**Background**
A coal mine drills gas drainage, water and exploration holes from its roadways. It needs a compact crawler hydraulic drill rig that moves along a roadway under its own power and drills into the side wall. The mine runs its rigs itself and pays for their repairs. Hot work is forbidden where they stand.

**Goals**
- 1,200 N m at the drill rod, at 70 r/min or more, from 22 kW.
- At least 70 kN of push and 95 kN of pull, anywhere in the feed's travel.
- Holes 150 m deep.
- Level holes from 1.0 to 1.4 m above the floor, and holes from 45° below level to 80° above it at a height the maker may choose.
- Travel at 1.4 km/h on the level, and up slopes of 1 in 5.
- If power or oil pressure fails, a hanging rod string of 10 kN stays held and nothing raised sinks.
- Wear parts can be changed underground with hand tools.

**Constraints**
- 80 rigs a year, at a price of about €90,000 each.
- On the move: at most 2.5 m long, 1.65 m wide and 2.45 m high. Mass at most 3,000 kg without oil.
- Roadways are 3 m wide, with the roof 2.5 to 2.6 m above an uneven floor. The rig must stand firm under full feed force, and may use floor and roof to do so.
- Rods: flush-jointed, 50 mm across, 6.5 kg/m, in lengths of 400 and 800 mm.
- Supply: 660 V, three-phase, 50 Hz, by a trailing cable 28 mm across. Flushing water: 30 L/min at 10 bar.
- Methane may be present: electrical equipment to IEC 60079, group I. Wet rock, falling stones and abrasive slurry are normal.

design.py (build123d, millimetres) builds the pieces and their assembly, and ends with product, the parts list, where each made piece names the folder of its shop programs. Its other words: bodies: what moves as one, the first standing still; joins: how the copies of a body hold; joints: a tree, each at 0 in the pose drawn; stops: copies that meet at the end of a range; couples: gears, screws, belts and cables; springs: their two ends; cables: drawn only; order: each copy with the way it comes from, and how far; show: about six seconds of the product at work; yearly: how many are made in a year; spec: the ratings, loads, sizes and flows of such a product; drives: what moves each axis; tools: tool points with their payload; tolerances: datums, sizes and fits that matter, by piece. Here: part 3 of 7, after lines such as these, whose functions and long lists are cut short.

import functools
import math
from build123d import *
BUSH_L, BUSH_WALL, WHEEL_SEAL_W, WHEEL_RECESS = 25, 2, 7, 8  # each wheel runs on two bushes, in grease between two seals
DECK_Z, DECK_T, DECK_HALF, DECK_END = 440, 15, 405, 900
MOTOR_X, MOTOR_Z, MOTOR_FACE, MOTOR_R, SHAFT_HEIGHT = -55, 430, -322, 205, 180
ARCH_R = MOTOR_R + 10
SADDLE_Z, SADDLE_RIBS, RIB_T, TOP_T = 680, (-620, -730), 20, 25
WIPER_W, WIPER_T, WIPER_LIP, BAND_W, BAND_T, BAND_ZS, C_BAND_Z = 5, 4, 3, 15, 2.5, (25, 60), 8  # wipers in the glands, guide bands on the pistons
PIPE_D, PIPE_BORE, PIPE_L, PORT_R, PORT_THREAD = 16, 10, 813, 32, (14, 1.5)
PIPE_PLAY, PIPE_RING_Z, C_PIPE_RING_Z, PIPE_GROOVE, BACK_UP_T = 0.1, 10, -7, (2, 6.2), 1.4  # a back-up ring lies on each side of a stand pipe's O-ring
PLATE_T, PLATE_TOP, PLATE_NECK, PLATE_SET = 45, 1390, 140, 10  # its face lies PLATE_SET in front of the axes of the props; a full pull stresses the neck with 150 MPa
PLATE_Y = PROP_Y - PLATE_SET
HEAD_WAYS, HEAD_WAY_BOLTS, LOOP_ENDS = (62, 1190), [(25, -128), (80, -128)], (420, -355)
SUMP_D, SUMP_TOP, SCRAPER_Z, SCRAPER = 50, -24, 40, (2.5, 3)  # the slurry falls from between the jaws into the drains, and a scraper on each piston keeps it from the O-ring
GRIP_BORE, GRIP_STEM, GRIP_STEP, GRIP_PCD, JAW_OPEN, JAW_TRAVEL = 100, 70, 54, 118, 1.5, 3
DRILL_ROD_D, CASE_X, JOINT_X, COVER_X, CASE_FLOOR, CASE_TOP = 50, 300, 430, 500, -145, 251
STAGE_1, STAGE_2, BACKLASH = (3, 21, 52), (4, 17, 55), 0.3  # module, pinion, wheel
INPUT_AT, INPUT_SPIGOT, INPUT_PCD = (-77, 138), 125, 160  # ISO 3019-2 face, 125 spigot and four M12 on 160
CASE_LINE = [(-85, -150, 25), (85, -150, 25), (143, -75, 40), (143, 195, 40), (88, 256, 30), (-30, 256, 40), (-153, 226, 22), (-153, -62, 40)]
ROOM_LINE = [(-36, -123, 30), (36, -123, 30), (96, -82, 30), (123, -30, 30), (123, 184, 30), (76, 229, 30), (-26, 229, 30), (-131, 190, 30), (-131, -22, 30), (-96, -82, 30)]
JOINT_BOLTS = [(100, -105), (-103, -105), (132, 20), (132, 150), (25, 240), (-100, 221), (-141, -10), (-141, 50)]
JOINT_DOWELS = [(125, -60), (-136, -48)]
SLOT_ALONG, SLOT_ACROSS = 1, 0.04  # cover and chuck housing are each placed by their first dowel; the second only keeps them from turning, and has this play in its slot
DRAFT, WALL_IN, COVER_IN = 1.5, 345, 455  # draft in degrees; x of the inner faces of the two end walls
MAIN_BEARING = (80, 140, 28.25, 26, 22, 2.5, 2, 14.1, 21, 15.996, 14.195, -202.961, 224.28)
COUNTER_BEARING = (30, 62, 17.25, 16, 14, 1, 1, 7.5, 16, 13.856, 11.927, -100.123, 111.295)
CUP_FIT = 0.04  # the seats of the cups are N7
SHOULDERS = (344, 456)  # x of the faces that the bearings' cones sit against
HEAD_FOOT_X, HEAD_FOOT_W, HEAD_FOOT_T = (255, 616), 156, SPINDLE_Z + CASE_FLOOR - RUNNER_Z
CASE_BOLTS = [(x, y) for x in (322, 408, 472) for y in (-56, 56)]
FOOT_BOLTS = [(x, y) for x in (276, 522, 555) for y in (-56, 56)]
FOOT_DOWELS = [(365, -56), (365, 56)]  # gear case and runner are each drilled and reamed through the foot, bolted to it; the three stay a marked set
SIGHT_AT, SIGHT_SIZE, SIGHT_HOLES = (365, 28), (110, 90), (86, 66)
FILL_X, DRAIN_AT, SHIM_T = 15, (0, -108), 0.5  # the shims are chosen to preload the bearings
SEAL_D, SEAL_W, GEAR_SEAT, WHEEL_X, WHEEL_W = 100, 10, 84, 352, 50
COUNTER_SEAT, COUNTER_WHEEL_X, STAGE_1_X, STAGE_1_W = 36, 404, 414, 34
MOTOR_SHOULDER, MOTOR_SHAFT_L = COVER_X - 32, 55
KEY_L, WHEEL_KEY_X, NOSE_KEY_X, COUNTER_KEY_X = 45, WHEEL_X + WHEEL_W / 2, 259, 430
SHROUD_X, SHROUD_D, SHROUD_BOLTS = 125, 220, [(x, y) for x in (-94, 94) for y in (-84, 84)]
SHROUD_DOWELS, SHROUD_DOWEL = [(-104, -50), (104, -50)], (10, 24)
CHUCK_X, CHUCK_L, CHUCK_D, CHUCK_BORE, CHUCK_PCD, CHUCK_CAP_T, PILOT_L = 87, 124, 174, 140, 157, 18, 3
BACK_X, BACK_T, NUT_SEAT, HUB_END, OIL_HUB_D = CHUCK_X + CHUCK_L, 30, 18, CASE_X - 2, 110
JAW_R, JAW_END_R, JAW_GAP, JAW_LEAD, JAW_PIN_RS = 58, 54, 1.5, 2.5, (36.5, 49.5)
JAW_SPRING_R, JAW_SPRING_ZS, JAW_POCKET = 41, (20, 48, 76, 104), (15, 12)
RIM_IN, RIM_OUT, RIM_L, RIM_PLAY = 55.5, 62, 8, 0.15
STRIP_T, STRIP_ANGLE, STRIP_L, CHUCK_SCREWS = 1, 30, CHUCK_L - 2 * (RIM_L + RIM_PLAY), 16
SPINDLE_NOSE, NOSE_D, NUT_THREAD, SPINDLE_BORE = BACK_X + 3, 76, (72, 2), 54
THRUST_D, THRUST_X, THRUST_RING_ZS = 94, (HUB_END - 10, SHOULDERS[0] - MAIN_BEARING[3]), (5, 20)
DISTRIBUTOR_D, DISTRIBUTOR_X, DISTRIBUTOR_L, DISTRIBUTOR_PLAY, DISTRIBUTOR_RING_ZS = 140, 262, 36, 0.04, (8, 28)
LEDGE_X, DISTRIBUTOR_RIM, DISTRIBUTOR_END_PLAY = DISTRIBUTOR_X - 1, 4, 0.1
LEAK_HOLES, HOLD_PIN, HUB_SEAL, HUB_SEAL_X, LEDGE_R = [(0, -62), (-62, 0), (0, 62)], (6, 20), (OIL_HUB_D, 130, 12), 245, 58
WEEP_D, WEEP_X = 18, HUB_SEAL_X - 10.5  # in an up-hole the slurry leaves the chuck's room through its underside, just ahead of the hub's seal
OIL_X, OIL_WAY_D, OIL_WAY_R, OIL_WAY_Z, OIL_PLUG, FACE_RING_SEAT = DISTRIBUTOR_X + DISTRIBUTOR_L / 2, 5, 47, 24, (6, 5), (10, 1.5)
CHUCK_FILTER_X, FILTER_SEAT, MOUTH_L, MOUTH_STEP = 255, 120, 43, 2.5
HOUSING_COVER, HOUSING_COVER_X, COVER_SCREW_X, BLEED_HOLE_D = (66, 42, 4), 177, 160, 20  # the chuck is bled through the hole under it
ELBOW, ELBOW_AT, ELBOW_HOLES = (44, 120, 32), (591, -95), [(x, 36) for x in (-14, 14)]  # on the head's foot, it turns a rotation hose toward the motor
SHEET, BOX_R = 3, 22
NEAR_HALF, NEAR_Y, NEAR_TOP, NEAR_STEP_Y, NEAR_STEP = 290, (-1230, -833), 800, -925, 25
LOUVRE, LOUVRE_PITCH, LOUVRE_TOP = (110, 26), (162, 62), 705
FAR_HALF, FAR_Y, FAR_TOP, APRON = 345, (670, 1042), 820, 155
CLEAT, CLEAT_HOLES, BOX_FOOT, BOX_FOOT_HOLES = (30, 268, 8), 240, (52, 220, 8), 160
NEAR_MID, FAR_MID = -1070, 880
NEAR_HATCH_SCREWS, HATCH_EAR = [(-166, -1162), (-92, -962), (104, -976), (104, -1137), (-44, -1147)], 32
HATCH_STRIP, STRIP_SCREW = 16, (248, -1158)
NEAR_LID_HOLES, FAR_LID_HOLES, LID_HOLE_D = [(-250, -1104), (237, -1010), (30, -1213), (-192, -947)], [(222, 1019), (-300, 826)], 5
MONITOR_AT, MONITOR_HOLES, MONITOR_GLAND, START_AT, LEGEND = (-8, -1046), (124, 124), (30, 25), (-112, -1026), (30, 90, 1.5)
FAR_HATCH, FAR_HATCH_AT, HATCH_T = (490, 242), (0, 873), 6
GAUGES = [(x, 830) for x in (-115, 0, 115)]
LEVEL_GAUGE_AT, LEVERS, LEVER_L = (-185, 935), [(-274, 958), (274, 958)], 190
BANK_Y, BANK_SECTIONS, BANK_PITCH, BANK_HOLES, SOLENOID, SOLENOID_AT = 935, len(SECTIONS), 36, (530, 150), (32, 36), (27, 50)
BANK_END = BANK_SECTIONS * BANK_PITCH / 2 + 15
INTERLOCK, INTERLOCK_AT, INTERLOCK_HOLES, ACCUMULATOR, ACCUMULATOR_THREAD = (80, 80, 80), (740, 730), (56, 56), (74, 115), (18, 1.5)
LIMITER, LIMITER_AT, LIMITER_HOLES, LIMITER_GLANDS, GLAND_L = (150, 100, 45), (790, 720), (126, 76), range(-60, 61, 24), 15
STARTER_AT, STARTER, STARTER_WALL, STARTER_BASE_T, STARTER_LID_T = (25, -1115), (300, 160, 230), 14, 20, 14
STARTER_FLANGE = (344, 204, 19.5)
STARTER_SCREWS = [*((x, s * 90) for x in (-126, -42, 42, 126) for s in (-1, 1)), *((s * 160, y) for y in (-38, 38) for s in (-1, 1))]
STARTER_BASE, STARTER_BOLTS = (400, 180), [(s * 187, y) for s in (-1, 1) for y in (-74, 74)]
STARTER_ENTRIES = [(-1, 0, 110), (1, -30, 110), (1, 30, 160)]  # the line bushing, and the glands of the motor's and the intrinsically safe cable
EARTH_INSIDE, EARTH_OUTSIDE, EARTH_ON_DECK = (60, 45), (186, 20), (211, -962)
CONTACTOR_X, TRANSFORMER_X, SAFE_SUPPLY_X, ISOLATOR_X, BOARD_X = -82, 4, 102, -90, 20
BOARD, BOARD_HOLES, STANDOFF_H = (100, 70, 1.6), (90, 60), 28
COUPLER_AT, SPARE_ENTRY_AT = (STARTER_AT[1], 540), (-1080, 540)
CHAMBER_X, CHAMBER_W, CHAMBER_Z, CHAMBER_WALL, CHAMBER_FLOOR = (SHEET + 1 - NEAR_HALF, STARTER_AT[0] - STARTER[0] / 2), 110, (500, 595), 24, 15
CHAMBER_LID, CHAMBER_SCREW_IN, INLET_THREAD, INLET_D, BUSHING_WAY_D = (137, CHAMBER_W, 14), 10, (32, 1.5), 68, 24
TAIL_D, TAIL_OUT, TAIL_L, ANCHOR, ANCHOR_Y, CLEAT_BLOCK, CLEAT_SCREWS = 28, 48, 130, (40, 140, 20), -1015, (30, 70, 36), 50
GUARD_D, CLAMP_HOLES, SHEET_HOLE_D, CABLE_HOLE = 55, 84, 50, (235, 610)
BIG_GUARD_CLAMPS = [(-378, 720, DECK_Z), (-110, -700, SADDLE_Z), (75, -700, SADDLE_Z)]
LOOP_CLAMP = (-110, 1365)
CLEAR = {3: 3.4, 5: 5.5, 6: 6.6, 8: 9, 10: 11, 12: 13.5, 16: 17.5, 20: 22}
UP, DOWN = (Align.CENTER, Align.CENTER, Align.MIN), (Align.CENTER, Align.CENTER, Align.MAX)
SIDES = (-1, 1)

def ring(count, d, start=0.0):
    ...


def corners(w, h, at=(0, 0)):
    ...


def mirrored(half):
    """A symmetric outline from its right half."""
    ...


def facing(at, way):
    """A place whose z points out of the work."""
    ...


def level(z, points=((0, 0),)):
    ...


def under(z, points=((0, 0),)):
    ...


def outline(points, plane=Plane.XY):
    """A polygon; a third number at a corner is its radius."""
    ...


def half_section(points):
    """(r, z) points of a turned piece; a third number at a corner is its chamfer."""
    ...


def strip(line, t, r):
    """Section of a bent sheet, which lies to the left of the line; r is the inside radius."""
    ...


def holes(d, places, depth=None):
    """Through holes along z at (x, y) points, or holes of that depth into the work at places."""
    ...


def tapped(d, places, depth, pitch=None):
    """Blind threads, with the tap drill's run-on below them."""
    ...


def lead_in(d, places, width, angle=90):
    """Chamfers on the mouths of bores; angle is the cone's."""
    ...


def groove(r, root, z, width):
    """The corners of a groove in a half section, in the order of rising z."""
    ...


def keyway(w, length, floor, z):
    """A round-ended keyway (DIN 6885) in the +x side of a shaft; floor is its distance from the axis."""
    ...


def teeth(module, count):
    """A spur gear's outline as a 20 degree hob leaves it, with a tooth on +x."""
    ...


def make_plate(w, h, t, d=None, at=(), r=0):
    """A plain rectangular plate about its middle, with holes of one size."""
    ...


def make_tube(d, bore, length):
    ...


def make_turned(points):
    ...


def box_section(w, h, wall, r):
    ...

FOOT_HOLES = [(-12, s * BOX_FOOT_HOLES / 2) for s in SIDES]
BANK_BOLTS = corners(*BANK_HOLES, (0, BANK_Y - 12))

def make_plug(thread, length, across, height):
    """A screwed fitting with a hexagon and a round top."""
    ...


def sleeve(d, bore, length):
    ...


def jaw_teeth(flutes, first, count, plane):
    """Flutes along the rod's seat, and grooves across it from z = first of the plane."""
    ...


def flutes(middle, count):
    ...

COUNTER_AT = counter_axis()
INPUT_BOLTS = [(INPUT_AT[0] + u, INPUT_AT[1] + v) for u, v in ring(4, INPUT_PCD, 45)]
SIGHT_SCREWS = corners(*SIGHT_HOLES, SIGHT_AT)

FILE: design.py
def drafted(points, z, length, inset=0.0):
    """A rounded polygon at z, extruded with foundry draft so that it narrows over length."""
    ways = [(Vector(b[:2]) - Vector(a[:2])).normalized() for a, b in zip(points, points[1:] + points[:1])]
    moved = [Vector(p[:2]) + Vector(-a.Y - b.Y, a.X + b.X) * (inset / (1 + a.dot(b))) for p, a, b in zip(points, ways[-1:] + ways, ways)]
    start = outline([(q.X, q.Y, p[2] - inset) for p, q in zip(points, moved)], Plane.XY.offset(z)).face()
    return Solid.extrude_taper(start if length > 0 else -start, (0, 0, length), DRAFT)


def case_skin(way, depth, stock=0):
    """The outside of one half of the gear case: the joint at z = 0, the end wall toward way."""
    return drafted(CASE_LINE, -way * stock, way * (depth + 2 * stock), -stock * math.tan(math.radians(DRAFT)))


def case_room(way, depth, stock=0):
    room = drafted(ROOM_LINE, -way * stock, way * (depth + stock), -stock * math.tan(math.radians(DRAFT)))
    return room.fillet(5, room.faces().sort_by(Axis.Z)[-1 if way > 0 else 0].edges())


def dowel_slot(d, dowels, z=0):
    """For the second of two dowels; it points at the first."""
    first, second = (Vector(*at, z) for at in dowels)
    with BuildSketch(Plane(second, first - second, (0, 0, 1))) as slot:
        SlotOverall(d + SLOT_ALONG, d + SLOT_ACROSS)
    return slot.sketch


def make_gear_case():
    """z = 0 is the joint with the cover."""
    front_face, cups = CASE_X - JOINT_X, SHOULDERS[0] - JOINT_X
    with BuildPart() as case:
        add(case_skin(-1, JOINT_X - CASE_X))
        add(case_room(-1, JOINT_X - WALL_IN, 1), mode=Mode.SUBTRACT)
        split(bisect_by=Plane.XZ.offset(-CASE_FLOOR), keep=Keep.BOTTOM)
        split(bisect_by=Plane.XZ.offset(-CASE_TOP), keep=Keep.TOP)
        holes(SEAL_D, [(0, 0)])
        holes(MAIN_BEARING[1] - CUP_FIT, level(0), MAIN_BEARING[2] - cups)
        holes(COUNTER_BEARING[1] - CUP_FIT, level(0, [COUNTER_AT]), COUNTER_BEARING[2] - cups)
        tapped(10, level(0, JOINT_BOLTS), 24)
        holes(10, level(0, JOINT_DOWELS), 16)
        tapped(12, under(front_face, SHROUD_BOLTS), 24)
        tapped(8, under(front_face, HEAD_WAY_BOLTS), 16)
        holes(SHROUD_DOWEL[0], under(front_face, SHROUD_DOWELS[:1]), 13)
        extrude(dowel_slot(SHROUD_DOWEL[0], SHROUD_DOWELS, front_face), 13, mode=Mode.SUBTRACT)
        holes(HOLD_PIN[0], under(front_face, LEAK_HOLES[:1]), 10)
        tapped(16, [facing((y, CASE_FLOOR, x - JOINT_X), (0, -1, 0)) for x, y in CASE_BOLTS[:4]], 23)
        holes(16, [facing((y, CASE_FLOOR, x - JOINT_X), (0, -1, 0)) for x, y in FOOT_DOWELS], 17)
        top = lambda x, y: facing((y, CASE_TOP, x - JOINT_X), (0, 1, 0))
        holes(40, [top(SIGHT_AT[0] + FILL_X, SIGHT_AT[1])], 25)
        tapped(6, [top(x, y) for x, y in SIGHT_SCREWS], 12)
    return case.part


def make_gear_cover():
    """z = 0 is the joint with the case."""
    back, cups = COVER_X - JOINT_X, SHOULDERS[1] - JOINT_X
    with BuildPart() as cover:
        add(case_skin(1, back))
        add(case_room(1, COVER_IN - JOINT_X, 1), mode=Mode.SUBTRACT)
        split(bisect_by=Plane.XZ.offset(-CASE_FLOOR), keep=Keep.BOTTOM)
        holes(SEAL_D, [(0, 0)])
        holes(INPUT_SPIGOT, [INPUT_AT])
        holes(MAIN_BEARING[1] - CUP_FIT, under(0), cups + MAIN_BEARING[2])
        holes(COUNTER_BEARING[1] - CUP_FIT, under(0, [COUNTER_AT]), cups + COUNTER_BEARING[2])
        holes(CLEAR[10], JOINT_BOLTS)
        holes(10, under(0, JOINT_DOWELS[:1]), 16)
        extrude(dowel_slot(10, JOINT_DOWELS), 16, mode=Mode.SUBTRACT)
        tapped(12, level(back, INPUT_BOLTS), 20)
        holes(8, [DRAIN_AT])
        tapped(PORT_THREAD[0], level(back, [DRAIN_AT]), 15, PORT_THREAD[1])
        tapped(16, [facing((y, CASE_FLOOR, x - JOINT_X), (0, -1, 0)) for x, y in CASE_BOLTS[4:]], 23)
    return cover.part


def make_sight_cover():
    with BuildPart() as cover:
        add(make_plate(*SIGHT_SIZE, 6, CLEAR[6], corners(*SIGHT_HOLES), 12))
        holes(PORT_THREAD[0], [(FILL_X, 0)])  # M14 x 1.5 for the leak-off union
    return cover.part


ELBOW_SCREWS = [(ELBOW_AT[0] + x, ELBOW_AT[1] + y) for x, y in ELBOW_HOLES]


def make_head_foot():
    with BuildPart() as foot:
        extrude(outline([(x, y, 8) for x, y in ((HEAD_FOOT_X[0], -HEAD_FOOT_W / 2), (HEAD_FOOT_X[1], -HEAD_FOOT_W / 2), (HEAD_FOOT_X[1], HEAD_FOOT_W / 2), (HEAD_FOOT_X[0], HEAD_FOOT_W / 2))]), HEAD_FOOT_T)
        holes(CLEAR[16], FOOT_BOLTS)
        holes(16, FOOT_DOWELS)
        holes(8, ELBOW_SCREWS)
        with Locations(*under(0, CASE_BOLTS)):
            CounterSinkHole(CLEAR[16] / 2, 16.8, HEAD_FOOT_T, 90)
    return foot.part


KEY_SEATS = [(GEAR_SEAT, WHEEL_KEY_X), (NOSE_D, NOSE_KEY_X)]
THREAD_END, NOSE_X = SPINDLE_NOSE + 11, (BACK_X + NUT_SEAT + 0.5, THRUST_X[0] + 1)


def make_spindle():
    """z is x of the rig."""
    journal, thread, bore = MAIN_BEARING[0] / 2 + 0.01, NUT_THREAD[0] / 2, SPINDLE_BORE / 2
    nose = [(thread, SPINDLE_NOSE, 1.2), (thread, THREAD_END), (thread - 1.5, THREAD_END), (thread - 1.5, NOSE_X[0]), (NOSE_D / 2 - 0.02, NOSE_X[0]), (NOSE_D / 2 - 0.02, NOSE_X[1]), (journal, NOSE_X[1], 1.2)]
    middle = [(journal, SHOULDERS[0]), (48, SHOULDERS[0]), (48, WHEEL_X), (GEAR_SEAT / 2 - 0.02, WHEEL_X), (GEAR_SEAT / 2 - 0.02, WHEEL_X + WHEEL_W - 1, 1), (journal, WHEEL_X + WHEEL_W - 1)]
    with BuildPart() as spindle:
        revolve(half_section([(bore, SPINDLE_NOSE, 1), *nose, *middle, (journal, COVER_X, 1.5), (bore, COVER_X, 1)]), Axis.Z)
        for d, z in KEY_SEATS:
            for turn in (0, 180):
                extrude(keyway(14, KEY_L, d / 2 - 5.5, z).rotate(Axis.Z, turn), 8, mode=Mode.SUBTRACT)
    return spindle.part


def keyed_bore(d, key_w, key_depth, keys=1):
    holes(d, [(0, 0)])
    with PolarLocations(0, keys):
        Box(d / 2 + key_depth, key_w, 2000, align=(Align.MIN, Align.CENTER, Align.CENTER), mode=Mode.SUBTRACT)


def make_spindle_wheel():
    with BuildPart() as wheel:
        extrude(teeth(STAGE_2[0], STAGE_2[2]), WHEEL_W)
        keyed_bore(GEAR_SEAT, 14, 3.8, 2)
    return wheel.part


def make_spindle_spacer():
    return sleeve(96, MAIN_BEARING[0] + 0.2, SHOULDERS[1] - SHIM_T - WHEEL_X - WHEEL_W)


def make_countershaft():
    """z is x of the rig."""
    journal, (front_end, back_end) = COUNTER_BEARING[0] / 2 + 0.007, (SHOULDERS[0] - 15, SHOULDERS[1] + 15)
    with BuildPart() as shaft:
        seat = [(COUNTER_SEAT / 2 - 0.01, COUNTER_WHEEL_X), (COUNTER_SEAT / 2 - 0.01, SHOULDERS[1] - 1, 1), (journal, SHOULDERS[1] - 1)]
        revolve(half_section([(0, front_end), (journal, front_end, 1), (journal, SHOULDERS[0]), (20, SHOULDERS[0]), (20, COUNTER_WHEEL_X), *seat, (journal, back_end, 1), (0, back_end)]), Axis.Z)
        extrude(Plane.XY.offset(WHEEL_X - 2) * teeth(*STAGE_2[:2]), COUNTER_WHEEL_X - WHEEL_X + 2)
        extrude(keyway(10, KEY_L, COUNTER_SEAT / 2 - 5, COUNTER_KEY_X), 8, mode=Mode.SUBTRACT)
    return shaft.part


def make_counter_wheel():
    with BuildPart() as wheel:
        Cylinder(24, SHOULDERS[1] - SHIM_T - COUNTER_WHEEL_X, align=UP)
        extrude(Plane.XY.offset(STAGE_1_X - COUNTER_WHEEL_X) * teeth(STAGE_1[0], STAGE_1[2]), STAGE_1_W)
        keyed_bore(COUNTER_SEAT, 10, 3.3)
    return wheel.part


def make_motor_pinion():
    with BuildPart() as pinion:
        Cylinder(24, MOTOR_SHAFT_L + 1, align=UP)
        extrude(teeth(*STAGE_1[:2]), STAGE_1_W + 4)
        keyed_bore(30, 8, 3.3)
    return pinion.part


BENT = Pos(0, 0, 88) * Rot(36, 0, 0)  # it bends straight down, and so passes the props as the beam tilts


def make_head_motor():
    """Bent-axis piston motor; z = 0 is its flange's face."""
    with BuildPart() as motor:
        with BuildSketch():
            RectangleRounded(142, 142, 14)
        extrude(amount=18)
        revolve(half_section([(0, -20), (INPUT_SPIGOT / 2 - 0.03, -20, 1), (INPUT_SPIGOT / 2 - 0.03, 18), (58, 18), (55, 88), (0, 88)]), Axis.Z)
        with Locations(BENT):
            Sphere(54.5)
            Cone(54, 58, 114, align=UP)
            with Locations((-8, 0, 108)):
                Cylinder(68, 16, align=UP)
            with Locations((-14, 0, 124)):  # port plate and control piston
                Box(124, 112, 62, align=UP)
            with Locations((-46, 10, 186), (12, 10, 186)):
                Box(48, 84, 20, align=UP)
            with Locations((22, 62, 140)):
                Box(56, 50, 78)
            with Locations(Pos(44, 62, 136) * Rot(0, 90, 0)):  # swash adjuster with its T-handle
                Cylinder(7, 48, align=UP)
                with Locations(Pos(0, 0, 48) * Rot(0, 0, -40)):
                    Cylinder(11, 76, rotation=(0, 90, 0))
            with Locations((36, 68, 90)):  # elbow of the drain line
                Cylinder(14, 30)
            with Locations((-58, -68, 158)):
                Box(36, 30, 56)
            with Locations(Pos(-52, -80, 160) * Rot(90, 0, 0)):  # stroke limiter
                Box(48, 56, 36, align=UP)
                Cylinder(8, 54, align=UP)
        holes(CLEAR[12], level(18, ring(4, INPUT_PCD, 45)), 18)
        holes(44.1, under(-20), 50)
        holes(80.1, level(72), 44)
    return motor.part


def make_head_motor_shaft():
    shoulder = MOTOR_SHOULDER - COVER_X
    with BuildPart() as shaft:
        revolve(half_section([(0, shoulder - MOTOR_SHAFT_L), (14.99, shoulder - MOTOR_SHAFT_L, 1), (14.99, shoulder), (22, shoulder), (22, 28.05), (40, 28.05), (40, 71.95), (0, 71.95)]), Axis.Z)
        extrude(keyway(8, 45, 11, shoulder - MOTOR_SHAFT_L / 2), 7)  # its key, 8 x 7
        holes(12, under(shoulder - MOTOR_SHAFT_L), 28)
    return shaft.part


# ================================================================ Chuck
def shroud_casting(stock=0):
    """z = 0 is the face on the gear case; the mouth lies toward -z."""
    length, r, lean = CASE_X - SHROUD_X, SHROUD_D / 2, math.tan(math.radians(DRAFT))
    with BuildPart() as casting:
        step, band = MOUTH_L - length, r + MOUTH_L * lean
        skin = [(r + (length + stock) * lean, stock), (band, step + MOUTH_STEP), (band - MOUTH_STEP, step), (r - MOUTH_STEP - stock * lean, -length - stock)]
        revolve(half_section([(0, stock), *skin, (0, -length - stock)]), Axis.Z)
        for w, low, high, radius, reach in ((118, -102, 102, 18, 22), (122, -24, 24, 8, length - 18), (36, 0, 124, 10, 85), (27, 0, 125.5, 4, length - 18)):  # flange, side ribs, filter boss, cover's pad
            add(drafted([(-w, low, radius), (w, low, radius), (w, high, radius), (-w, high, radius)], stock, -reach - stock, -stock * lean))
    return casting.part


# The housing's bore, from the gear case outward: the distributor's seat, a ledge, the seal's seat and the chuck's room
HOUSING_BORE = [(r, x - CASE_X) for r, ends in (
    (DISTRIBUTOR_D / 2, (CASE_X - 3, LEDGE_X)), (LEDGE_R, (LEDGE_X, HUB_SEAL_X + HUB_SEAL[2])),
    (HUB_SEAL[1] / 2, (HUB_SEAL_X + HUB_SEAL[2], HUB_SEAL_X - 1)), (CHUCK_D / 2 + 4, (HUB_SEAL_X - 1, SHROUD_X))) for x in ends]
HOUSING_BORE.insert(0, (DISTRIBUTOR_D / 2 + 1.2, 0))


def make_chuck_housing():
    with BuildPart() as housing:
        add(shroud_casting())
        revolve(half_section([(0, 0), *HOUSING_BORE, (0, SHROUD_X - CASE_X)]), Axis.Z, mode=Mode.SUBTRACT)
        holes(CLEAR[12], SHROUD_BOLTS)
        holes(20, under(-24, SHROUD_BOLTS), 4)
        holes(SHROUD_DOWEL[0], level(0, SHROUD_DOWELS), 13)
        split(bisect_by=Plane.XZ.offset(-FILTER_SEAT), keep=Keep.TOP)
        tapped(16, [facing((0, FILTER_SEAT, CHUCK_FILTER_X - CASE_X), (0, 1, 0))], 13, 1.5)
        holes(6, port := [facing((122, 0, OIL_X - CASE_X), (1, 0, 0))], 54)
        holes(24, port, 5)
        tapped(PORT_THREAD[0], port, 17, PORT_THREAD[1])
        tapped(8, [facing((0, FILTER_SEAT, COVER_SCREW_X - CASE_X), (0, 1, 0))], 15)
        holes(BLEED_HOLE_D, [facing((0, FILTER_SEAT, CHUCK_X + SHELL_WAY_Z - CASE_X), (0, 1, 0))], FILTER_SEAT - CHUCK_D / 2)
        holes(WEEP_D, [facing((0, -FILTER_SEAT, WEEP_X - CASE_X), (0, -1, 0))], FILTER_SEAT - CHUCK_D / 2)
    return housing.part


def make_housing_cover():
    return make_plate(*HOUSING_COVER, CLEAR[8], [(COVER_SCREW_X - HOUSING_COVER_X, 0)], 5)


def make_distributor():  # the oil between its two O-rings balances that in its bore; its rims lie between the housing's ledge and the gear case
    r, R, length = OIL_HUB_D / 2, DISTRIBUTOR_D / 2 - 0.1, DISTRIBUTOR_L
    rim, low, high = R - DISTRIBUTOR_RIM, LEDGE_X + DISTRIBUTOR_END_PLAY - DISTRIBUTOR_X, CASE_X - DISTRIBUTOR_END_PLAY - DISTRIBUTOR_X
    first, second = (groove(R, R - 2.3, z - 2 - by, 4 + BACK_UP_T) for z, by in zip(DISTRIBUTOR_RING_ZS, (BACK_UP_T, 0)))  # a back-up ring lies outside each O-ring
    outside = [(R, low, 1), *first, *groove(R, R - 1.5, length / 2 - 3, 6), *second, (R, high, 1)]
    with BuildPart() as ring_:
        revolve(half_section([(r, 0, 1), (rim, 0), (rim, low), *outside, (rim, high), (rim, length), (r, length, 1), *groove(r, r + 2, length / 2 - 4, 8)[::-1]]), Axis.Z)
        holes(OIL_WAY_D, [facing((R, 0, length / 2), (1, 0, 0))], R - r)
        holes(CLEAR[HOLD_PIN[0]], LEAK_HOLES)  # one takes the pin that keeps it from turning; the others lead the leakage to the gears
    return ring_.part


CHUCK_BOLTS, PILOT_D = ring(CHUCK_SCREWS, CHUCK_PCD, 180 / CHUCK_SCREWS), CHUCK_BORE - 0.06


# The oil goes in from the hub, forward, out through the back's flange, on to the shell, and in behind the sleeve; each way is (mouth, depth)
PLUG_SEAT, SHELL_END, SHELL_WAY_Z = OIL_PLUG[1] + 2, CHUCK_L + PILOT_L, CHUCK_L - 32
BACK_PLUGS, SHELL_PLUG = [*under(NUT_SEAT, [(0, OIL_WAY_R)]), facing((0, CHUCK_D / 2, OIL_WAY_Z), (0, 1, 0))], facing((0, CHUCK_D / 2, SHELL_WAY_Z), (0, 1, 0))
BACK_WAYS = [(facing((0, OIL_HUB_D / 2, OIL_X - BACK_X), (0, 1, 0)), OIL_HUB_D / 2 - OIL_WAY_R + 1), (*under(PILOT_L, [(0, CHUCK_PCD / 2)]), OIL_WAY_Z - PILOT_L + 1),
             (BACK_PLUGS[1], CHUCK_D / 2 - OIL_WAY_R + 1), (BACK_PLUGS[0], OIL_X - BACK_X - NUT_SEAT + 4)]
SHELL_WAYS = [(Pos(0, CHUCK_PCD / 2, SHELL_END), SHELL_END - SHELL_WAY_Z + 1), (SHELL_PLUG, (CHUCK_D - CHUCK_BORE) / 2 + 1)]


def make_chuck_back():
    """z = 0 is the face behind the jaws."""
    r, hub, pilot, end, seat = CHUCK_D / 2, (OIL_HUB_D - DISTRIBUTOR_PLAY) / 2, PILOT_D / 2, HUB_END - BACK_X, THRUST_X[0] - BACK_X
    front_line = [(NOSE_D / 2, NUT_SEAT), (51, NUT_SEAT), (51, 0), (RIM_IN, 0), (RIM_IN, -RIM_L), (RIM_OUT, -RIM_L, 1), (RIM_OUT, 0), (pilot, 0, 0.5), (pilot, PILOT_L), (r, PILOT_L, 1)]
    hub_line = [(r, BACK_T, 1), (hub, BACK_T), (hub, end, 1.5), (THRUST_D / 2, end, 1), (THRUST_D / 2, seat), (NOSE_D / 2, seat, 0.5)]
    with BuildPart() as back:
        revolve(half_section(front_line + hub_line), Axis.Z)
        keyed_bore(NOSE_D, 14, 3.8, 2)
        tapped(8, under(PILOT_L, CHUCK_BOLTS), 19)
        for mouth, depth in BACK_WAYS:
            holes(OIL_WAY_D, [mouth], depth)
        holes(OIL_PLUG[0], BACK_PLUGS, PLUG_SEAT)  # M6
    return back.part


def make_thrust_ring():  # takes the feed's thrust from the chuck's hub to the bearing's cone, on 1500 mm2
    r, R, length = MAIN_BEARING[0] / 2 + 0.06, THRUST_D / 2 - 0.05, THRUST_X[1] - THRUST_X[0]
    outer, inner = (z - 1.4 for z in THRUST_RING_ZS)
    return make_turned([(r, 0, 0.5), (R, 0, 0.5), *groove(R, R - 1.55, outer, 2.8), (R, length, 0.5), (r, length, 0.5), *groove(r, r + 1.55, inner, 2.8)[::-1]])


def make_chuck_shell():  # it is centred on the pilots of cap and back
    r, R = CHUCK_BORE / 2, CHUCK_D / 2
    with BuildPart() as shell:
        revolve(half_section([(r, -PILOT_L, 0.8), (R, -PILOT_L, 1), (R, SHELL_END, 1), (r, SHELL_END, 0.8)]), Axis.Z)
        holes(CLEAR[8], CHUCK_BOLTS)
        for mouth, depth in SHELL_WAYS:
            holes(OIL_WAY_D, [mouth], depth)
        holes(OIL_PLUG[0], [SHELL_PLUG], PLUG_SEAT)  # M6
        holes(FACE_RING_SEAT[0], [SHELL_WAYS[0][0]], FACE_RING_SEAT[1])
    return shell.part


def make_chuck_sleeve():  # the oil fills its waist, and its ends are squeezed by a sixth between shell and rim; its fabric lining is left out
    r, crown = CHUCK_BORE / 2, JAW_R + STRIP_T
    half = [(crown, RIM_L), (RIM_OUT, RIM_L), (RIM_OUT, 0), (r + 1.5, 0), (r + 1.5, RIM_L - 1), (r - 3, RIM_L + 4)]
    return make_turned([*half, *((radius, CHUCK_L - z) for radius, z in reversed(half))])


def make_gap_strip():  # keeps the rubber out of the gap between two jaws
    with BuildPart() as piece:
        revolve(half_section([(JAW_R, 0), (JAW_R + STRIP_T, 0), (JAW_R + STRIP_T, STRIP_L), (JAW_R, STRIP_L)]), Axis.Z, STRIP_ANGLE)
    return piece.part


JAW_L, JAW_DOWELS = CHUCK_L - 0.2, [p for r in JAW_PIN_RS for p in ring(4, 2 * r, 45)]
CHUCK_FLUTES, CHUCK_GROOVES = flutes(45, 4), (5, 23)
JAW_STEP = (JAW_L - STRIP_L) / 2


def jaw_section(r=JAW_R):
    """The quadrant between +x and +y."""
    with BuildSketch() as section:
        Circle(r)
        Circle(DRILL_ROD_D / 2, mode=Mode.SUBTRACT)
        with Locations((JAW_GAP / 2, JAW_GAP / 2)):
            Rectangle(JAW_R, JAW_R, align=Align.MIN, mode=Mode.INTERSECT)
    return section.sketch


def make_chuck_jaw():
    with BuildPart() as jaw:
        extrude(jaw_section(JAW_END_R), JAW_L)
        extrude(Plane.XY.offset(JAW_STEP) * jaw_section(), STRIP_L)
        lead_in(DRILL_ROD_D, level(JAW_L) + under(0), JAW_LEAD)
        jaw_teeth(CHUCK_FLUTES, *CHUCK_GROOVES, Plane.XY)
        with BuildSketch():
            Rectangle(3 * JAW_R, 10.1, rotation=45)  # two dowels of the cap drive it
        extrude(amount=11, mode=Mode.SUBTRACT)
        for z in JAW_SPRING_ZS:
            at = z - (CHUCK_L - JAW_L) / 2
            holes(JAW_POCKET[0], [facing((JAW_SPRING_R, JAW_GAP / 2, at), (0, -1, 0)), facing((JAW_GAP / 2, JAW_SPRING_R, at), (-1, 0, 0))], JAW_POCKET[1])
    return jaw.part


JAW_SPRING = dict(wire=2.8, outer=14, active_coils=5, free_length=31, fitted_length=JAW_GAP + 2 * JAW_POCKET[1])  # 89 N/mm, 490 N


def make_jaw_spring():
    return make_tube(JAW_SPRING["outer"], JAW_SPRING["outer"] - 2 * JAW_SPRING["wire"], JAW_SPRING["fitted_length"])


def make_chuck_cap():
    pilot = PILOT_D / 2
    rim = [(RIM_OUT, CHUCK_CAP_T), (RIM_OUT, CHUCK_CAP_T + RIM_L, 1), (RIM_IN, CHUCK_CAP_T + RIM_L), (RIM_IN, CHUCK_CAP_T)]
    with BuildPart() as cap:
        revolve(half_section([(SPINDLE_BORE / 2, 0, 2), (CHUCK_D / 2, 0, 1), (CHUCK_D / 2, CHUCK_CAP_T - PILOT_L), (pilot, CHUCK_CAP_T - PILOT_L), (pilot, CHUCK_CAP_T, 0.5), *rim, (SPINDLE_BORE / 2, CHUCK_CAP_T)]), Axis.Z)
        holes(CLEAR[8], CHUCK_BOLTS)
        holes(10, JAW_DOWELS)
    return cap.part


# Rods are added behind the spindle, with the head forward. Upright, 556 are free there, and putting the swivel on a short rod takes 550; rods of 800 serve up to 60 degrees
DRILL_ROD_L, ROD_TAIL, ROD_THREAD, ROD_PIN_L, ROD_BOX_L, SWIVEL_L = 400, COVER_X + 10, (40, 4), 50, 58, 90
ROD_END = ROD_TAIL + SWIVEL_L


def make_rod_with(tail):
    """A rod from its box to its shoulder; tail is the half section of what lies behind that, from the shoulder on."""
    r, box = DRILL_ROD_D / 2, ROD_THREAD[0] / 2
    body = [(10, DRILL_ROD_L - 10), (r - 6.5, DRILL_ROD_L - 30), (r - 6.5, ROD_BOX_L + 2), (box, ROD_BOX_L), (box, 0), (r, 0, 1), (r, DRILL_ROD_L, 1)]
    return make_turned([*body, *((p[0], DRILL_ROD_L + p[1], *p[2:]) for p in tail)])


def make_drill_rod():  # its box takes the bit or the pin of the rod before; their threads are drawn without their taper
    pin = ROD_THREAD[0] / 2
    return make_rod_with([(pin, 0), (pin, ROD_PIN_L, 2), (10, ROD_PIN_L)])


def make_tail_rod():  # the same rod with the flushing swivel screwed on its pin, drawn as one
    r = DRILL_ROD_D / 2
    return make_rod_with([(r - 3, 0), (r - 3, 2), (r, 2, 1), (r, SWIVEL_L - 14, 2), (11, SWIVEL_L - 14), (11, SWIVEL_L), (6, SWIVEL_L), (6, ROD_PIN_L), (10, ROD_PIN_L)])


# ================================================================ Boxes and controls
NEAR_LINE = [(-NEAR_HALF, NEAR_Y[1]), (-NEAR_HALF, NEAR_Y[0]), (NEAR_HALF, NEAR_Y[0]), (NEAR_HALF, NEAR_Y[1])]
FAR_LINE = [(FAR_HALF, FAR_Y[0] + 2 * SHEET + 1), (FAR_HALF, FAR_Y[1]), (-FAR_HALF, FAR_Y[1]), (-FAR_HALF, FAR_Y[0] + 2 * SHEET + 1)]
NEAR_H, FAR_H = NEAR_TOP - SHEET - DECK_Z, FAR_TOP - SHEET - DECK_Z
NEAR_LID_LINE = [(NEAR_Y[0], 0), (NEAR_STEP_Y, 0), (NEAR_STEP_Y + 12, NEAR_STEP), (NEAR_Y[1], NEAR_STEP)]
FAR_LID_LINE = [(FAR_Y[0] + SHEET, -APRON), (FAR_Y[0] + SHEET, 0), (FAR_Y[1], 0)]
CLEATS = [(s * (half - SHEET - CLEAT[0] / 2), mid) for half, mid in ((NEAR_HALF, NEAR_MID), (FAR_HALF, FAR_MID)) for s in SIDES]
LID_SCREWS = [(x, y + s * CLEAT_HOLES / 2) for x, y in CLEATS for s in SIDES]
FAR_HATCH_SCREWS = corners(FAR_HATCH[0] - 30, FAR_HATCH[1] - 30, FAR_HATCH_AT)

LEVER_SCREWS = [(x, y + s * 32) for x, y in LEVERS for s in SIDES]
CONSOLE_HOLE_Z = 30
WALL_SCREWS = [facing((s * FAR_HALF, y, z), (s, 0, 0)) for s, spacing, at in ((-1, INTERLOCK_HOLES, INTERLOCK_AT), (1, LIMITER_HOLES, LIMITER_AT)) for y, z in corners(*spacing, at)]
ACCUMULATOR_SEAT = facing((INTERLOCK[0] / 2, 0, INTERLOCK[2] / 2), (1, 0, 0))


def make_near_box():
    with BuildPart() as box:
        extrude(strip(NEAR_LINE, SHEET, BOX_R), NEAR_H + NEAR_STEP)
        extrude(outline([(NEAR_Y[0] - 5, NEAR_H), (NEAR_STEP_Y + 1, NEAR_H), (NEAR_STEP_Y + 16, NEAR_H + NEAR_STEP), (NEAR_Y[0] - 5, NEAR_H + NEAR_STEP)], Plane.YZ), NEAR_HALF, both=True, mode=Mode.SUBTRACT)
        with BuildSketch(Plane.XZ.offset(-NEAR_Y[0])):
            with Locations((0, LOUVRE_TOP - DECK_Z - 1.5 * LOUVRE_PITCH[1])):
                with GridLocations(*LOUVRE_PITCH, 3, 4):
                    RectangleRounded(*LOUVRE, 8)
        extrude(amount=-SHEET, mode=Mode.SUBTRACT)
        with BuildSketch(Plane.YZ.offset(-NEAR_HALF)):
            with Locations((STARTER_AT[1], 280)):
                RectangleRounded(160, 100, 30)  # a hand reaches the isolator through it
        extrude(amount=SHEET, mode=Mode.SUBTRACT)
        for s, d, (y, z) in ((-1, INLET_D + 4, COUPLER_AT), (1, 32.5, SPARE_ENTRY_AT)):
            holes(d, [facing((s * NEAR_HALF, y, z - DECK_Z), (s, 0, 0))], SHEET)
    return box.part


def make_near_box_back():
    with BuildPart() as back:
        extrude(outline(mirrored([(NEAR_HALF - SHEET, DECK_Z), (NEAR_HALF - SHEET, NEAR_TOP + NEAR_STEP - SHEET)])), SHEET)
        holes(2 * ARCH_R, [(MOTOR_X, MOTOR_Z)])
        holes(SHEET_HOLE_D, [CABLE_HOLE])  # for the cables
    return back.part


def lid(line, half, end):
    """A bent lid with its corners rounded at the box's closed end. The section lies in x and y, and z runs across the rig."""
    with BuildPart() as piece:
        extrude(strip(line, SHEET, SHEET), half, both=True)
        fillet([e for e in piece.edges().filter_by(Axis.Y) if abs(e.center().X - end) < 0.01], BOX_R + SHEET)
    return piece.part


def lid_holes(d, points):
    holes(d, [facing((y, SHEET, x), (0, 1, 0)) for x, y in points], SHEET)


def lid_opening(w, h, at):
    with BuildSketch(Plane((at[1], 0, at[0]), x_dir=(0, 0, 1), z_dir=(0, 1, 0))) as window:
        RectangleRounded(w, h, 10)
    return window.sketch


def make_near_lid():
    with BuildPart() as piece:
        add(lid(NEAR_LID_LINE, NEAR_HALF, NEAR_Y[0]))
        lid_holes(CLEAR[8], LID_SCREWS[:4] + NEAR_HATCH_SCREWS)
        lid_holes(CLEAR[6], [STRIP_SCREW])
        lid_holes(LID_HOLE_D, NEAR_LID_HOLES)
        extrude(lid_opening(214, 140, (-32, -1052)), SHEET, mode=Mode.SUBTRACT)
    return piece.part


def make_console_lid():
    with BuildPart() as piece:
        add(lid(FAR_LID_LINE, FAR_HALF, FAR_Y[1]))
        lid_holes(CLEAR[8], LID_SCREWS[4:] + FAR_HATCH_SCREWS)
        lid_holes(CLEAR[6], LEVER_SCREWS)
        lid_holes(42.5, LEVERS)
        lid_holes(LID_HOLE_D, FAR_LID_HOLES)
        extrude(lid_opening(FAR_HATCH[0] - 70, FAR_HATCH[1] - 60, FAR_HATCH_AT), SHEET, mode=Mode.SUBTRACT)
    return piece.part


def make_console():
    with BuildPart() as box:
        extrude(strip(FAR_LINE, SHEET, BOX_R), FAR_H)
        with BuildSketch(Plane.XZ.offset(-FAR_Y[1])):
            with Locations((0, 240)):
                RectangleRounded(BANK_SECTIONS * BANK_PITCH + 40, 210, 15)  # the working levers stand behind it, out of the way of legs and walls
        extrude(amount=SHEET, mode=Mode.SUBTRACT)
        holes(SHEET_HOLE_D, [facing((-FAR_HALF, BIG_GUARD_CLAMPS[0][1], CONSOLE_HOLE_Z), (-1, 0, 0))], SHEET)
        holes(CLEAR[8], [Pos(0, 0, -DECK_Z) * place for place in WALL_SCREWS], SHEET)
    return box.part


def make_near_hatch():
    with BuildPart() as hatch:
        with BuildSketch():
            add(outline([(-169, -1150), (-82, -1150), (-82, -1166, 6), (99, -1166), (99, -936, 12), (-169, -936, 12)]))
            with Locations(NEAR_HATCH_SCREWS[0], *NEAR_HATCH_SCREWS[2:4]):
                Circle(HATCH_EAR / 2)
            with Locations((STRIP_SCREW[0] - 80, STRIP_SCREW[1])):
                SlotCenterToCenter(160, HATCH_STRIP)
        extrude(amount=HATCH_T)
        holes(CLEAR[6], [STRIP_SCREW])
        holes(CLEAR[8], NEAR_HATCH_SCREWS)
        holes(6, corners(*MONITOR_HOLES, MONITOR_AT))
        holes(22, [START_AT])  # M22 x 1.5
        holes(MONITOR_GLAND[0], [MONITOR_AT])
    return hatch.part


def make_console_hatch():
    with BuildPart() as hatch:
        with BuildSketch():
            with Locations(FAR_HATCH_AT):
                RectangleRounded(*FAR_HATCH, 8)
        extrude(amount=HATCH_T)
        holes(CLEAR[8], FAR_HATCH_SCREWS)
        holes(14, [*GAUGES, LEVEL_GAUGE_AT])  # M14 x 1.5
    return hatch.part


def make_lid_cleat():
    return make_plate(*CLEAT, 8, [(0, s * CLEAT_HOLES / 2) for s in SIDES])


def make_box_foot():
    return make_plate(*BOX_FOOT, CLEAR[10], FOOT_HOLES)


LEVER_THREAD, LEVER_THREAD_L = (12, 1.25), 28


def make_lever():  # M12 x 1.25 at its foot, without a relief, and M10 for the knob
    return make_turned([(0, 0), (6, 0, 0.8), (6, LEVER_L - 19), (3.9, LEVER_L - 19), (3.9, LEVER_L - 16), (5, LEVER_L - 16), (5, LEVER_L, 0.8), (0, LEVER_L)])


def make_knob():
    with BuildPart() as knob:
        revolve(outline([(0, 0), (9, 0), (19, 62, 16), (0, 62)], Plane.XZ), Axis.Z)
        holes(10, under(0), 22)
    return knob.part


def make_travel_valve():
    """z = 0 is the lid's underside; the rocker's pin lies 12 below it."""
    with BuildPart() as valve:
        Box(50, 84, 110, align=DOWN)
        Cylinder(21, 9, align=UP)
        with Locations((0, 0, -24)):
            Box(19.2, 34.2, 40, align=UP, mode=Mode.SUBTRACT)
        with Locations((0, 0, -12)):
            Cylinder(4.05, 36, rotation=(0, 90, 0), mode=Mode.SUBTRACT)
        holes(6, level(0, [(0, s * 32) for s in SIDES]), 16)
    return valve.part


def make_valve_rocker():
    with BuildPart() as rocker:
        with Locations((0, 0, -12)):
            Cylinder(4, 35.8, rotation=(0, 90, 0))
            Cylinder(10, 19, rotation=(0, 90, 0))
            Cylinder(9.5, 26, align=UP)
        holes(LEVER_THREAD[0], level(14), 21)
    return rocker.part


def make_valve_bank():
    with BuildPart() as bank:
        with Locations((0, -12, 0)):
            Box(BANK_HOLES[0] + 30, BANK_HOLES[1] + 30, 14, align=UP)
        Box(2 * BANK_END, 100, 120, align=UP)
        with Locations(facing((BANK_END, *SOLENOID_AT), (1, 0, 0))):  # the reach limiter's cut-off
            Cylinder(SOLENOID[0] / 2, SOLENOID[1], align=UP)
        with GridLocations(BANK_PITCH, 0, BANK_SECTIONS, 1):
            Box(BANK_PITCH - 3, 120, 135, align=UP)
            with Locations((0, -30, 135), (0, 20, 135)):
                Cylinder(12, 16, align=UP)
        for k in range(BANK_SECTIONS):  # long and short levers take turns, which leaves room for a glove
            with Locations(Pos(BANK_PITCH * (k - (BANK_SECTIONS - 1) / 2), 48, 125) * Rot(-10, 0, 0)):
                Cylinder(5, length := 110 + 60 * (k % 2), align=UP)
                with Locations((0, 0, length)):
                    Sphere(15)
        holes(CLEAR[10], [(x, y - BANK_Y) for x, y in BANK_BOLTS])
    return bank.part


def make_interlock_valve():
    """z = 0 is its face on the wall."""
    with BuildPart() as valve:
        Box(*INTERLOCK, align=UP)
        with BuildSketch(Plane.XZ.offset(-INTERLOCK[1] / 2)):  # its cartridge
            with Locations((0, INTERLOCK[2] / 2)):
                RegularPolygon(13.5, 6, major_radius=False)
        extrude(amount=-22)
        holes(8, under(0, corners(*INTERLOCK_HOLES)), 14)
        holes(ACCUMULATOR_THREAD[0], [ACCUMULATOR_SEAT], 15)
    return valve.part


def make_accumulator():
    r, length, thread = ACCUMULATOR[0] / 2, ACCUMULATOR[1], ACCUMULATOR_THREAD[0] / 2
    with BuildPart() as unit:
        revolve(outline([(0, -12), (thread, -12), (thread, 0), (16, 0), (16, 16), (r, 16, 18), (r, length - 12, 24), (10, length - 12), (10, length), (0, length)], Plane.XZ), Axis.Z)
    return unit.part


def make_reach_limiter():
    """z = 0 is its face on the wall; its glands look down."""
    with BuildPart() as unit:
        add(make_plate(*LIMITER, r=8))
        with Locations(*(facing((x, -LIMITER[1] / 2, LIMITER[2] / 2), (0, -1, 0)) for x in LIMITER_GLANDS)):
            Cylinder(9, GLAND_L, align=UP)
        holes(8, under(0, corners(*LIMITER_HOLES)), 14)
    return unit.part


def make_gauge(d):
    return make_turned([(0, -16), (7, -16), (7, 0), (d / 2, 0), (d / 2, 22), (d / 2 + 3, 22), (d / 2 + 3, 30, 2), (d / 2 - 3, 30), (d / 2 - 3, 27), (0, 27)])


def make_button(d, height):
    """A button with an M22 x 1.5 barrel and its sealed contact block."""
    return make_turned([(0, -55), (10, -55), (10, -14), (11, -14), (11, 0), (17, 0), (17, height - 22), (d / 2, height - 18), (d / 2, height - 6), (d / 4, height), (0, height)])


def make_monitor():
    with BuildPart() as monitor:
        with BuildSketch():
            RectangleRounded(MONITOR_HOLES[0] + 16, MONITOR_HOLES[1] + 16, 10)
        extrude(amount=6)
        with BuildSketch():
            RectangleRounded(118, 112, 18)
        extrude(amount=32)
        fillet(monitor.edges().group_by(Axis.Z)[-1], 4)
        with Locations((0, 24, 32), (0, -20, 32)):
            Box(84, 36, 6, mode=Mode.SUBTRACT)
        with Locations((12, 88, 0)):  # its sensor head
            Box(24, 40, 14, align=UP)
        Cylinder(MONITOR_GLAND[0] / 2 - 0.2, MONITOR_GLAND[1], align=DOWN)  # its gland
        holes(CLEAR[6], corners(*MONITOR_HOLES))
    return monitor.part


def make_coupler():
    """The trailing cable's plug and socket, with the cable's first length."""
    thread, r = INLET_THREAD[0] / 2, INLET_D / 2
    with BuildPart() as coupler:
        revolve(half_section([(0, -22), (thread, -22), (thread, 0), (r, 0), (r, 74, 10), (0, 74)]), Axis.Z)
        with Locations(Pos(0, 0, TAIL_OUT) * Rot(0, 90, 0)):
            Cylinder(TAIL_D / 2, TAIL_L, align=UP)
    return coupler.part


CLEAT_HOLES_AT = [(0, s * CLEAT_SCREWS / 2) for s in SIDES]


def make_cable_anchor():
    return make_plate(*ANCHOR, 8, [(x, y + COUPLER_AT[1] - DECK_Z - ANCHOR[1] / 2) for x, y in CLEAT_HOLES_AT])


def make_cable_cleat():
    """z = 0 is its back; the upper screw pulls its slit shut."""
    w, h, t = CLEAT_BLOCK
    with BuildPart() as cleat:
        add(make_plate(w, h, t, CLEAR[8], CLEAT_HOLES_AT, 3))
        holes(TAIL_D, [facing((w / 2, 0, t / 2), (1, 0, 0))], w)
        with Locations((0, 0, t / 2)):
            Box(w, h, 2, align=(Align.CENTER, Align.MAX, Align.CENTER), mode=Mode.SUBTRACT)
    return cleat.part


def make_entry_cap():
    return make_turned([(0, -22), (16, -22), (16, 0), (34, 0), (34, 32, 8), (0, 32)])


# ================================================================ Starter
def make_starter_case():
    w, d, height = STARTER
    with BuildPart() as case:
        extrude(box_section(w, d, STARTER_WALL, 2 * STARTER_WALL), height - STARTER_FLANGE[2])
        holes(25, [facing((s * w / 2, y, z), (s, 0, 0)) for s, y, z in STARTER_ENTRIES], STARTER_WALL)  # M25 x 1.5
    return case.part


def make_starter_flange():
    with BuildPart() as flange:
        with BuildSketch():
            RectangleRounded(*STARTER_FLANGE[:2], 30)
            RectangleRounded(STARTER[0] - 2 * STARTER_WALL, STARTER[1] - 2 * STARTER_WALL, STARTER_WALL, mode=Mode.SUBTRACT)
        extrude(amount=STARTER_FLANGE[2])
        holes(8, STARTER_SCREWS)  # outside the case's wall
    return flange.part


UNIT_SCREWS = [(x, s * 48) for x in (CONTACTOR_X, TRANSFORMER_X, SAFE_SUPPLY_X) for s in SIDES]
BOARD_SCREWS = corners(*BOARD_HOLES, (BOARD_X, 0))


def make_starter_base():
    with BuildPart() as base:
        add(make_plate(*STARTER_BASE, STARTER_BASE_T, CLEAR[10], STARTER_BOLTS, 10))
        tapped(6, level(STARTER_BASE_T, UNIT_SCREWS), 11)  # blind, so that the case stays flameproof
        tapped(8, level(STARTER_BASE_T, [EARTH_INSIDE, EARTH_OUTSIDE]), 12)
    return base.part


def make_starter_lid():
    with BuildPart() as piece:
        add(make_plate(*STARTER_FLANGE[:2], STARTER_LID_T, CLEAR[8], STARTER_SCREWS, 30))
        holes(22, [(ISOLATOR_X, 0)])  # M22 x 1.5
        tapped(3, under(0, BOARD_SCREWS), 7)
    return piece.part


CHAMBER_L, CHAMBER_H = CHAMBER_X[1] - CHAMBER_X[0], CHAMBER_Z[1] - CHAMBER_Z[0]
CHAMBER_SCREWS = [(x * (CHAMBER_LID[0] / 2 - CHAMBER_SCREW_IN), s * (CHAMBER_W / 2 - CHAMBER_SCREW_IN)) for x in (-1, 0, 1) for s in SIDES]
CHAMBER_INLET = facing((-CHAMBER_LID[0] / 2, 0, COUPLER_AT[1] - CHAMBER_Z[1]), (-1, 0, 0))
CHAMBER_WAY = facing((CHAMBER_L - CHAMBER_LID[0] / 2, 0, DECK_Z + STARTER_BASE_T + STARTER_ENTRIES[0][2] - CHAMBER_Z[1]), (1, 0, 0))


def chamber_room():
    with BuildSketch() as room:
        RectangleRounded(CHAMBER_LID[0] - 2 * CHAMBER_WALL, CHAMBER_W - 2 * CHAMBER_WALL, 21)
    return room.sketch


def make_terminal_chamber():
    """Its origin is the middle of the lid's joint."""
    with BuildPart() as chamber:
        with Locations((-CHAMBER_LID[0] / 2, 0, 0)):
            Box(CHAMBER_L, CHAMBER_W, CHAMBER_H, align=(Align.MIN, Align.CENTER, Align.MAX))
        extrude(chamber_room(), CHAMBER_FLOOR - CHAMBER_H, mode=Mode.SUBTRACT)
        tapped(8, level(0, CHAMBER_SCREWS), 20)
        holes(INLET_THREAD[0], [CHAMBER_INLET], CHAMBER_WALL + 2)
        holes(BUSHING_WAY_D, [CHAMBER_WAY], CHAMBER_L - CHAMBER_LID[0] + CHAMBER_WALL + 2)
    return chamber.part


def make_chamber_lid():
    return make_plate(*CHAMBER_LID, CLEAR[8], CHAMBER_SCREWS, 5)


def make_switchgear(w, d, height):
    """A contactor or a supply on its foot plate."""
    with BuildPart() as unit:
        Box(w, 112, 4, align=UP)
        Box(w, d, height - 15, align=UP)
        with GridLocations(w / 3.5, d - 16, 3, 2):
            Box(w / 5, 14, height, align=UP)
        holes(CLEAR[6], [(0, y) for _, y in UNIT_SCREWS[:2]])
    return unit.part


def make_isolator():
    with BuildPart() as switch:
        Box(62, 62, 60, align=DOWN)
        Cylinder(11, STARTER_LID_T + 4, align=UP)
        with Locations((0, 0, STARTER_LID_T + 4)):
            Box(17, 8, 24, align=UP)
    return switch.part


def make_relay_board():
    return make_plate(*BOARD, 3.2, corners(*BOARD_HOLES), 3)


def make_standoff():
    with BuildPart() as post:
        with BuildSketch():
            RegularPolygon(2.75, 6, major_radius=False)
        extrude(amount=STANDOFF_H)
        Cylinder(1.5, 6, align=DOWN)
        holes(3, level(STANDOFF_H), 8)
    return post.part


def make_cable_gland(cable):
    """Its seal is closed on the cable."""
    with BuildPart() as gland:
        add(make_plug(25, 13, 36, 30))
        holes(cable, [(0, 0)])
    return gland.part


# ================================================================ Hose guards
GUARD_Z = SADDLE_Z + GUARD_D / 2
BIG_GUARD = [(-355, 720, DECK_Z + GUARD_D / 2), (-420, 720, DECK_Z + GUARD_D / 2), (-530, 680, 470), (-600, 560, 478), (-660, 220, 520), (-640, -70, 560), (-537, -384, 620), (-382, -570, 680),
             (-270, -672, GUARD_Z), (-160, -700, GUARD_Z), (-60, -700, GUARD_Z), (30, -700, GUARD_Z), (125, -700, GUARD_Z), (205, -680, 690)]
LOOP_X, LOOP_Y = LOOP_CLAMP[0], PLATE_Y - PLATE_T - GUARD_D / 2
LOOP_GUARD = [(LOOP_X, LOOP_Y, 1430), (LOOP_X, LOOP_Y, 1335), (-160, -502, 1282), (-222, -572, 1213), (-280, -630, 1100), (-345, -640, 1030), (-398, -570, 1045), (-392, -470, 1100), (-352, -385, 1180)]


def guard_path(points, straight):
    """A smooth line through the points, which runs straight along the listed spans."""
    p = [Vector(q) for q in points]
    ways = [(p[min(k + 1, len(p) - 1)] - p[max(k - 1, 0)]).normalized() for k in range(len(p))]
    for k in straight:
        ways[k] = ways[k + 1] = (p[k + 1] - p[k]).normalized()
    return Edge.make_spline(p, tangents=ways)


BIG_PATH, LOOP_PATH = guard_path(BIG_GUARD, (0, 9, 10, 11)), guard_path(LOOP_GUARD, (0,))


def make_guard(path):
    """Spiral wrap round a bundle of hoses, drawn as rings."""
    turns, across, outside, inside = round(path.length / 24), Vector(0.3, 0.2, 1), [], []
    for k in range(turns + 1):
        for part, r in ((0, GUARD_D / 2 - 3.5), (0.2, GUARD_D / 2 - 0.1), (0.8, GUARD_D / 2 - 0.1))[:3 if k < turns else 1]:
            at, way = path @ ((k + part) / turns), path % ((k + part) / turns)
            across = (across - way * across.dot(way)).normalized()
            outside.append(Wire.make_circle(r, Plane(at, across, way)))
            inside += [] if part else [Wire.make_circle(GUARD_D / 2 - 6, Plane(at, across, way))]
    skins = [Shell.make_loft(rings, True) for rings in (outside, inside)]
    return Solid(Shell([*skins[0].faces(), *skins[1].faces(), *(Face(outside[k], [inside[k]]) for k in (0, -1))]))


def make_saddle_clamp():
    r = GUARD_D / 2
    with BuildPart() as clamp:
        with BuildSketch(Plane.YZ):
            Rectangle(CLAMP_HOLES + 20, 2, align=(Align.CENTER, Align.MIN))
            for size, mode in ((r + 1.9, Mode.ADD), (r - 0.1, Mode.SUBTRACT)):
                with BuildLine() as bow:
                    Polyline((-size, r), (-size, 0), (size, 0), (size, r))
                    ThreePointArc((size, r), (0, r + size), (-size, r))
                add(Face(bow.wire()), mode=mode)
        extrude(amount=12, both=True)
        holes(CLEAR[8], [(0, s * CLAMP_HOLES / 2) for s in SIDES])
    return clamp.part


# ================================================================ Standard parts
HEADS = {"ISO4762": {6: (10, 6), 8: (13, 8), 10: (16, 10), 12: (18, 12), 16: (24, 16), 20: (30, 20)}, "ISO4017": {8: (13, 5.3), 10: (16, 6.4), 12: (18, 7.5), 16: (24, 10)},
         "ISO7380": {6: (10.5, 3.3), 8: (14, 4.4)}, "ISO7045": {3: (5.6, 2.4)}, "ISO10642": {16: (33.6, 8.8)}}


@functools.cache
def make_screw(standard, d, length):
    across, height = HEADS[standard][d]
    with BuildPart() as screw:
        shank = [(0, -length), (d / 2, -length, d / 20)]
        if standard == "ISO10642":
            revolve(half_section([*shank, (d / 2, -height), (across / 2, 0), (0, 0)]), Axis.Z)
        elif standard == "ISO4017":
            revolve(half_section([*shank, (d / 2, 0), (0, 0)]), Axis.Z)
            with BuildSketch():
                RegularPolygon(across / 2, 6, major_radius=False)
            extrude(amount=height)
        else:
            revolve(half_section([*shank, (d / 2, 0), (across / 2, 0), (across / 2, height, height * (0.1 if standard == "ISO4762" else 0.6)), (0, height)]), Axis.Z)
        if standard != "ISO4017":
            with BuildSketch(Plane.XY.offset(0 if standard == "ISO10642" else height)):
                RegularPolygon(0.33 * d, 6, major_radius=False)
            extrude(amount=-height / 2, mode=Mode.SUBTRACT)
    return screw.part


def make_nut(d, across, height):
    with BuildPart() as nut:
        with BuildSketch():
            RegularPolygon(across / 2, 6, major_radius=False)
            Circle(d / 2, mode=Mode.SUBTRACT)
        extrude(amount=height)
    return nut.part


def make_ring_nut():
    with BuildPart() as nut:
        add(make_tube(94, NUT_THREAD[0], 13))
        with PolarLocations(47, 4):
            Box(7, 8, 40, mode=Mode.SUBTRACT)
    return nut.part


def make_bush(d):
    return make_tube(d + 2 * BUSH_WALL, d, BUSH_L)


def make_wiper(d):
    """Its lip looks toward +z, and is drawn 0.3 into the rod."""
    r, tip = d / 2, WIPER_W + WIPER_LIP + 1
    return make_turned([(r + 0.3, 0), (r + WIPER_T + 0.08, 0), (r + WIPER_T + 0.08, WIPER_W), (r + 1.5, WIPER_W), (r + 0.6, tip), (r - 0.3, tip), (r + 0.3, WIPER_W)])


def make_scraper():
    """Its lip looks toward -z, and is drawn 0.3 into the bore."""
    r, (depth, width) = GRIP_STEM / 2, SCRAPER
    return make_turned([(r - depth, 0), (r + 0.3, 0), (r - 0.3, width / 2), (r - 0.3, width), (r - depth, width)])


def make_guide_band(bore):
    with BuildPart() as band:
        add(make_tube(bore - 0.06, bore - 2 * BAND_T, BAND_W - 0.2))
        with Locations((bore / 2, 0, 0)):  # its split
            Box(4 * BAND_T, 3, 3 * BAND_W, mode=Mode.SUBTRACT)
    return band.part


def make_grease_nipple():
    with BuildPart() as nipple:
        revolve(half_section([(0, -5), (3, -5), (3, 3), (2.2, 4), (2.2, 6), (3.2, 7.5), (2, 10), (0, 10)]), Axis.Z)
        with BuildSketch():
            RegularPolygon(3.5, 6, major_radius=False)
        extrude(amount=3)
    return nipple.part


def make_o_ring(bore, cord):
    with BuildPart() as o_ring:
        Torus((bore + cord) / 2, cord / 2)
    return o_ring.part


def make_lip_seal(bore, outside, width):
    """A U-cup with its lips toward +z, drawn free: each lip stands 0.4 beyond its groove."""
    r, R = bore / 2, outside / 2
    return make_turned([(r, 0), (R, 0), (R, width - 4), (R + 0.4, width - 2), (R + 0.4, width - 0.5), (R - 1.3, width - 0.5), (r + 2.5, 3.5), (r + 1.3, width - 0.5), (r - 0.4, width - 0.5), (r - 0.4, width - 2), (r, width - 4)])


def make_piston_seal(bore, outside, width):
    """A double-acting seal, drawn free: a pair of lips looks each way."""
    r, R = bore / 2, outside / 2
    half = [(r, 3), (r - 0.4, 2), (r - 0.4, 0), (r + 1.3, 0), (r + 2.5, 2), (R - 1.3, 0), (R + 0.4, 0), (R + 0.4, 2), (R, 3)]
    return make_turned([*half, *((radius, width - 0.5 - z) for radius, z in reversed(half))])


def make_grommet(hole, panel):
    r = hole / 2
    return make_turned([(r - 3, -3, 1), (r + 4, -3, 1), (r + 4, 0), (r, 0), (r, panel), (r + 4, panel), (r + 4, panel + 3, 1), (r - 3, panel + 3, 1)])


LUG_PALM, LUG_END = 2, (23.5, 0, 3.75)
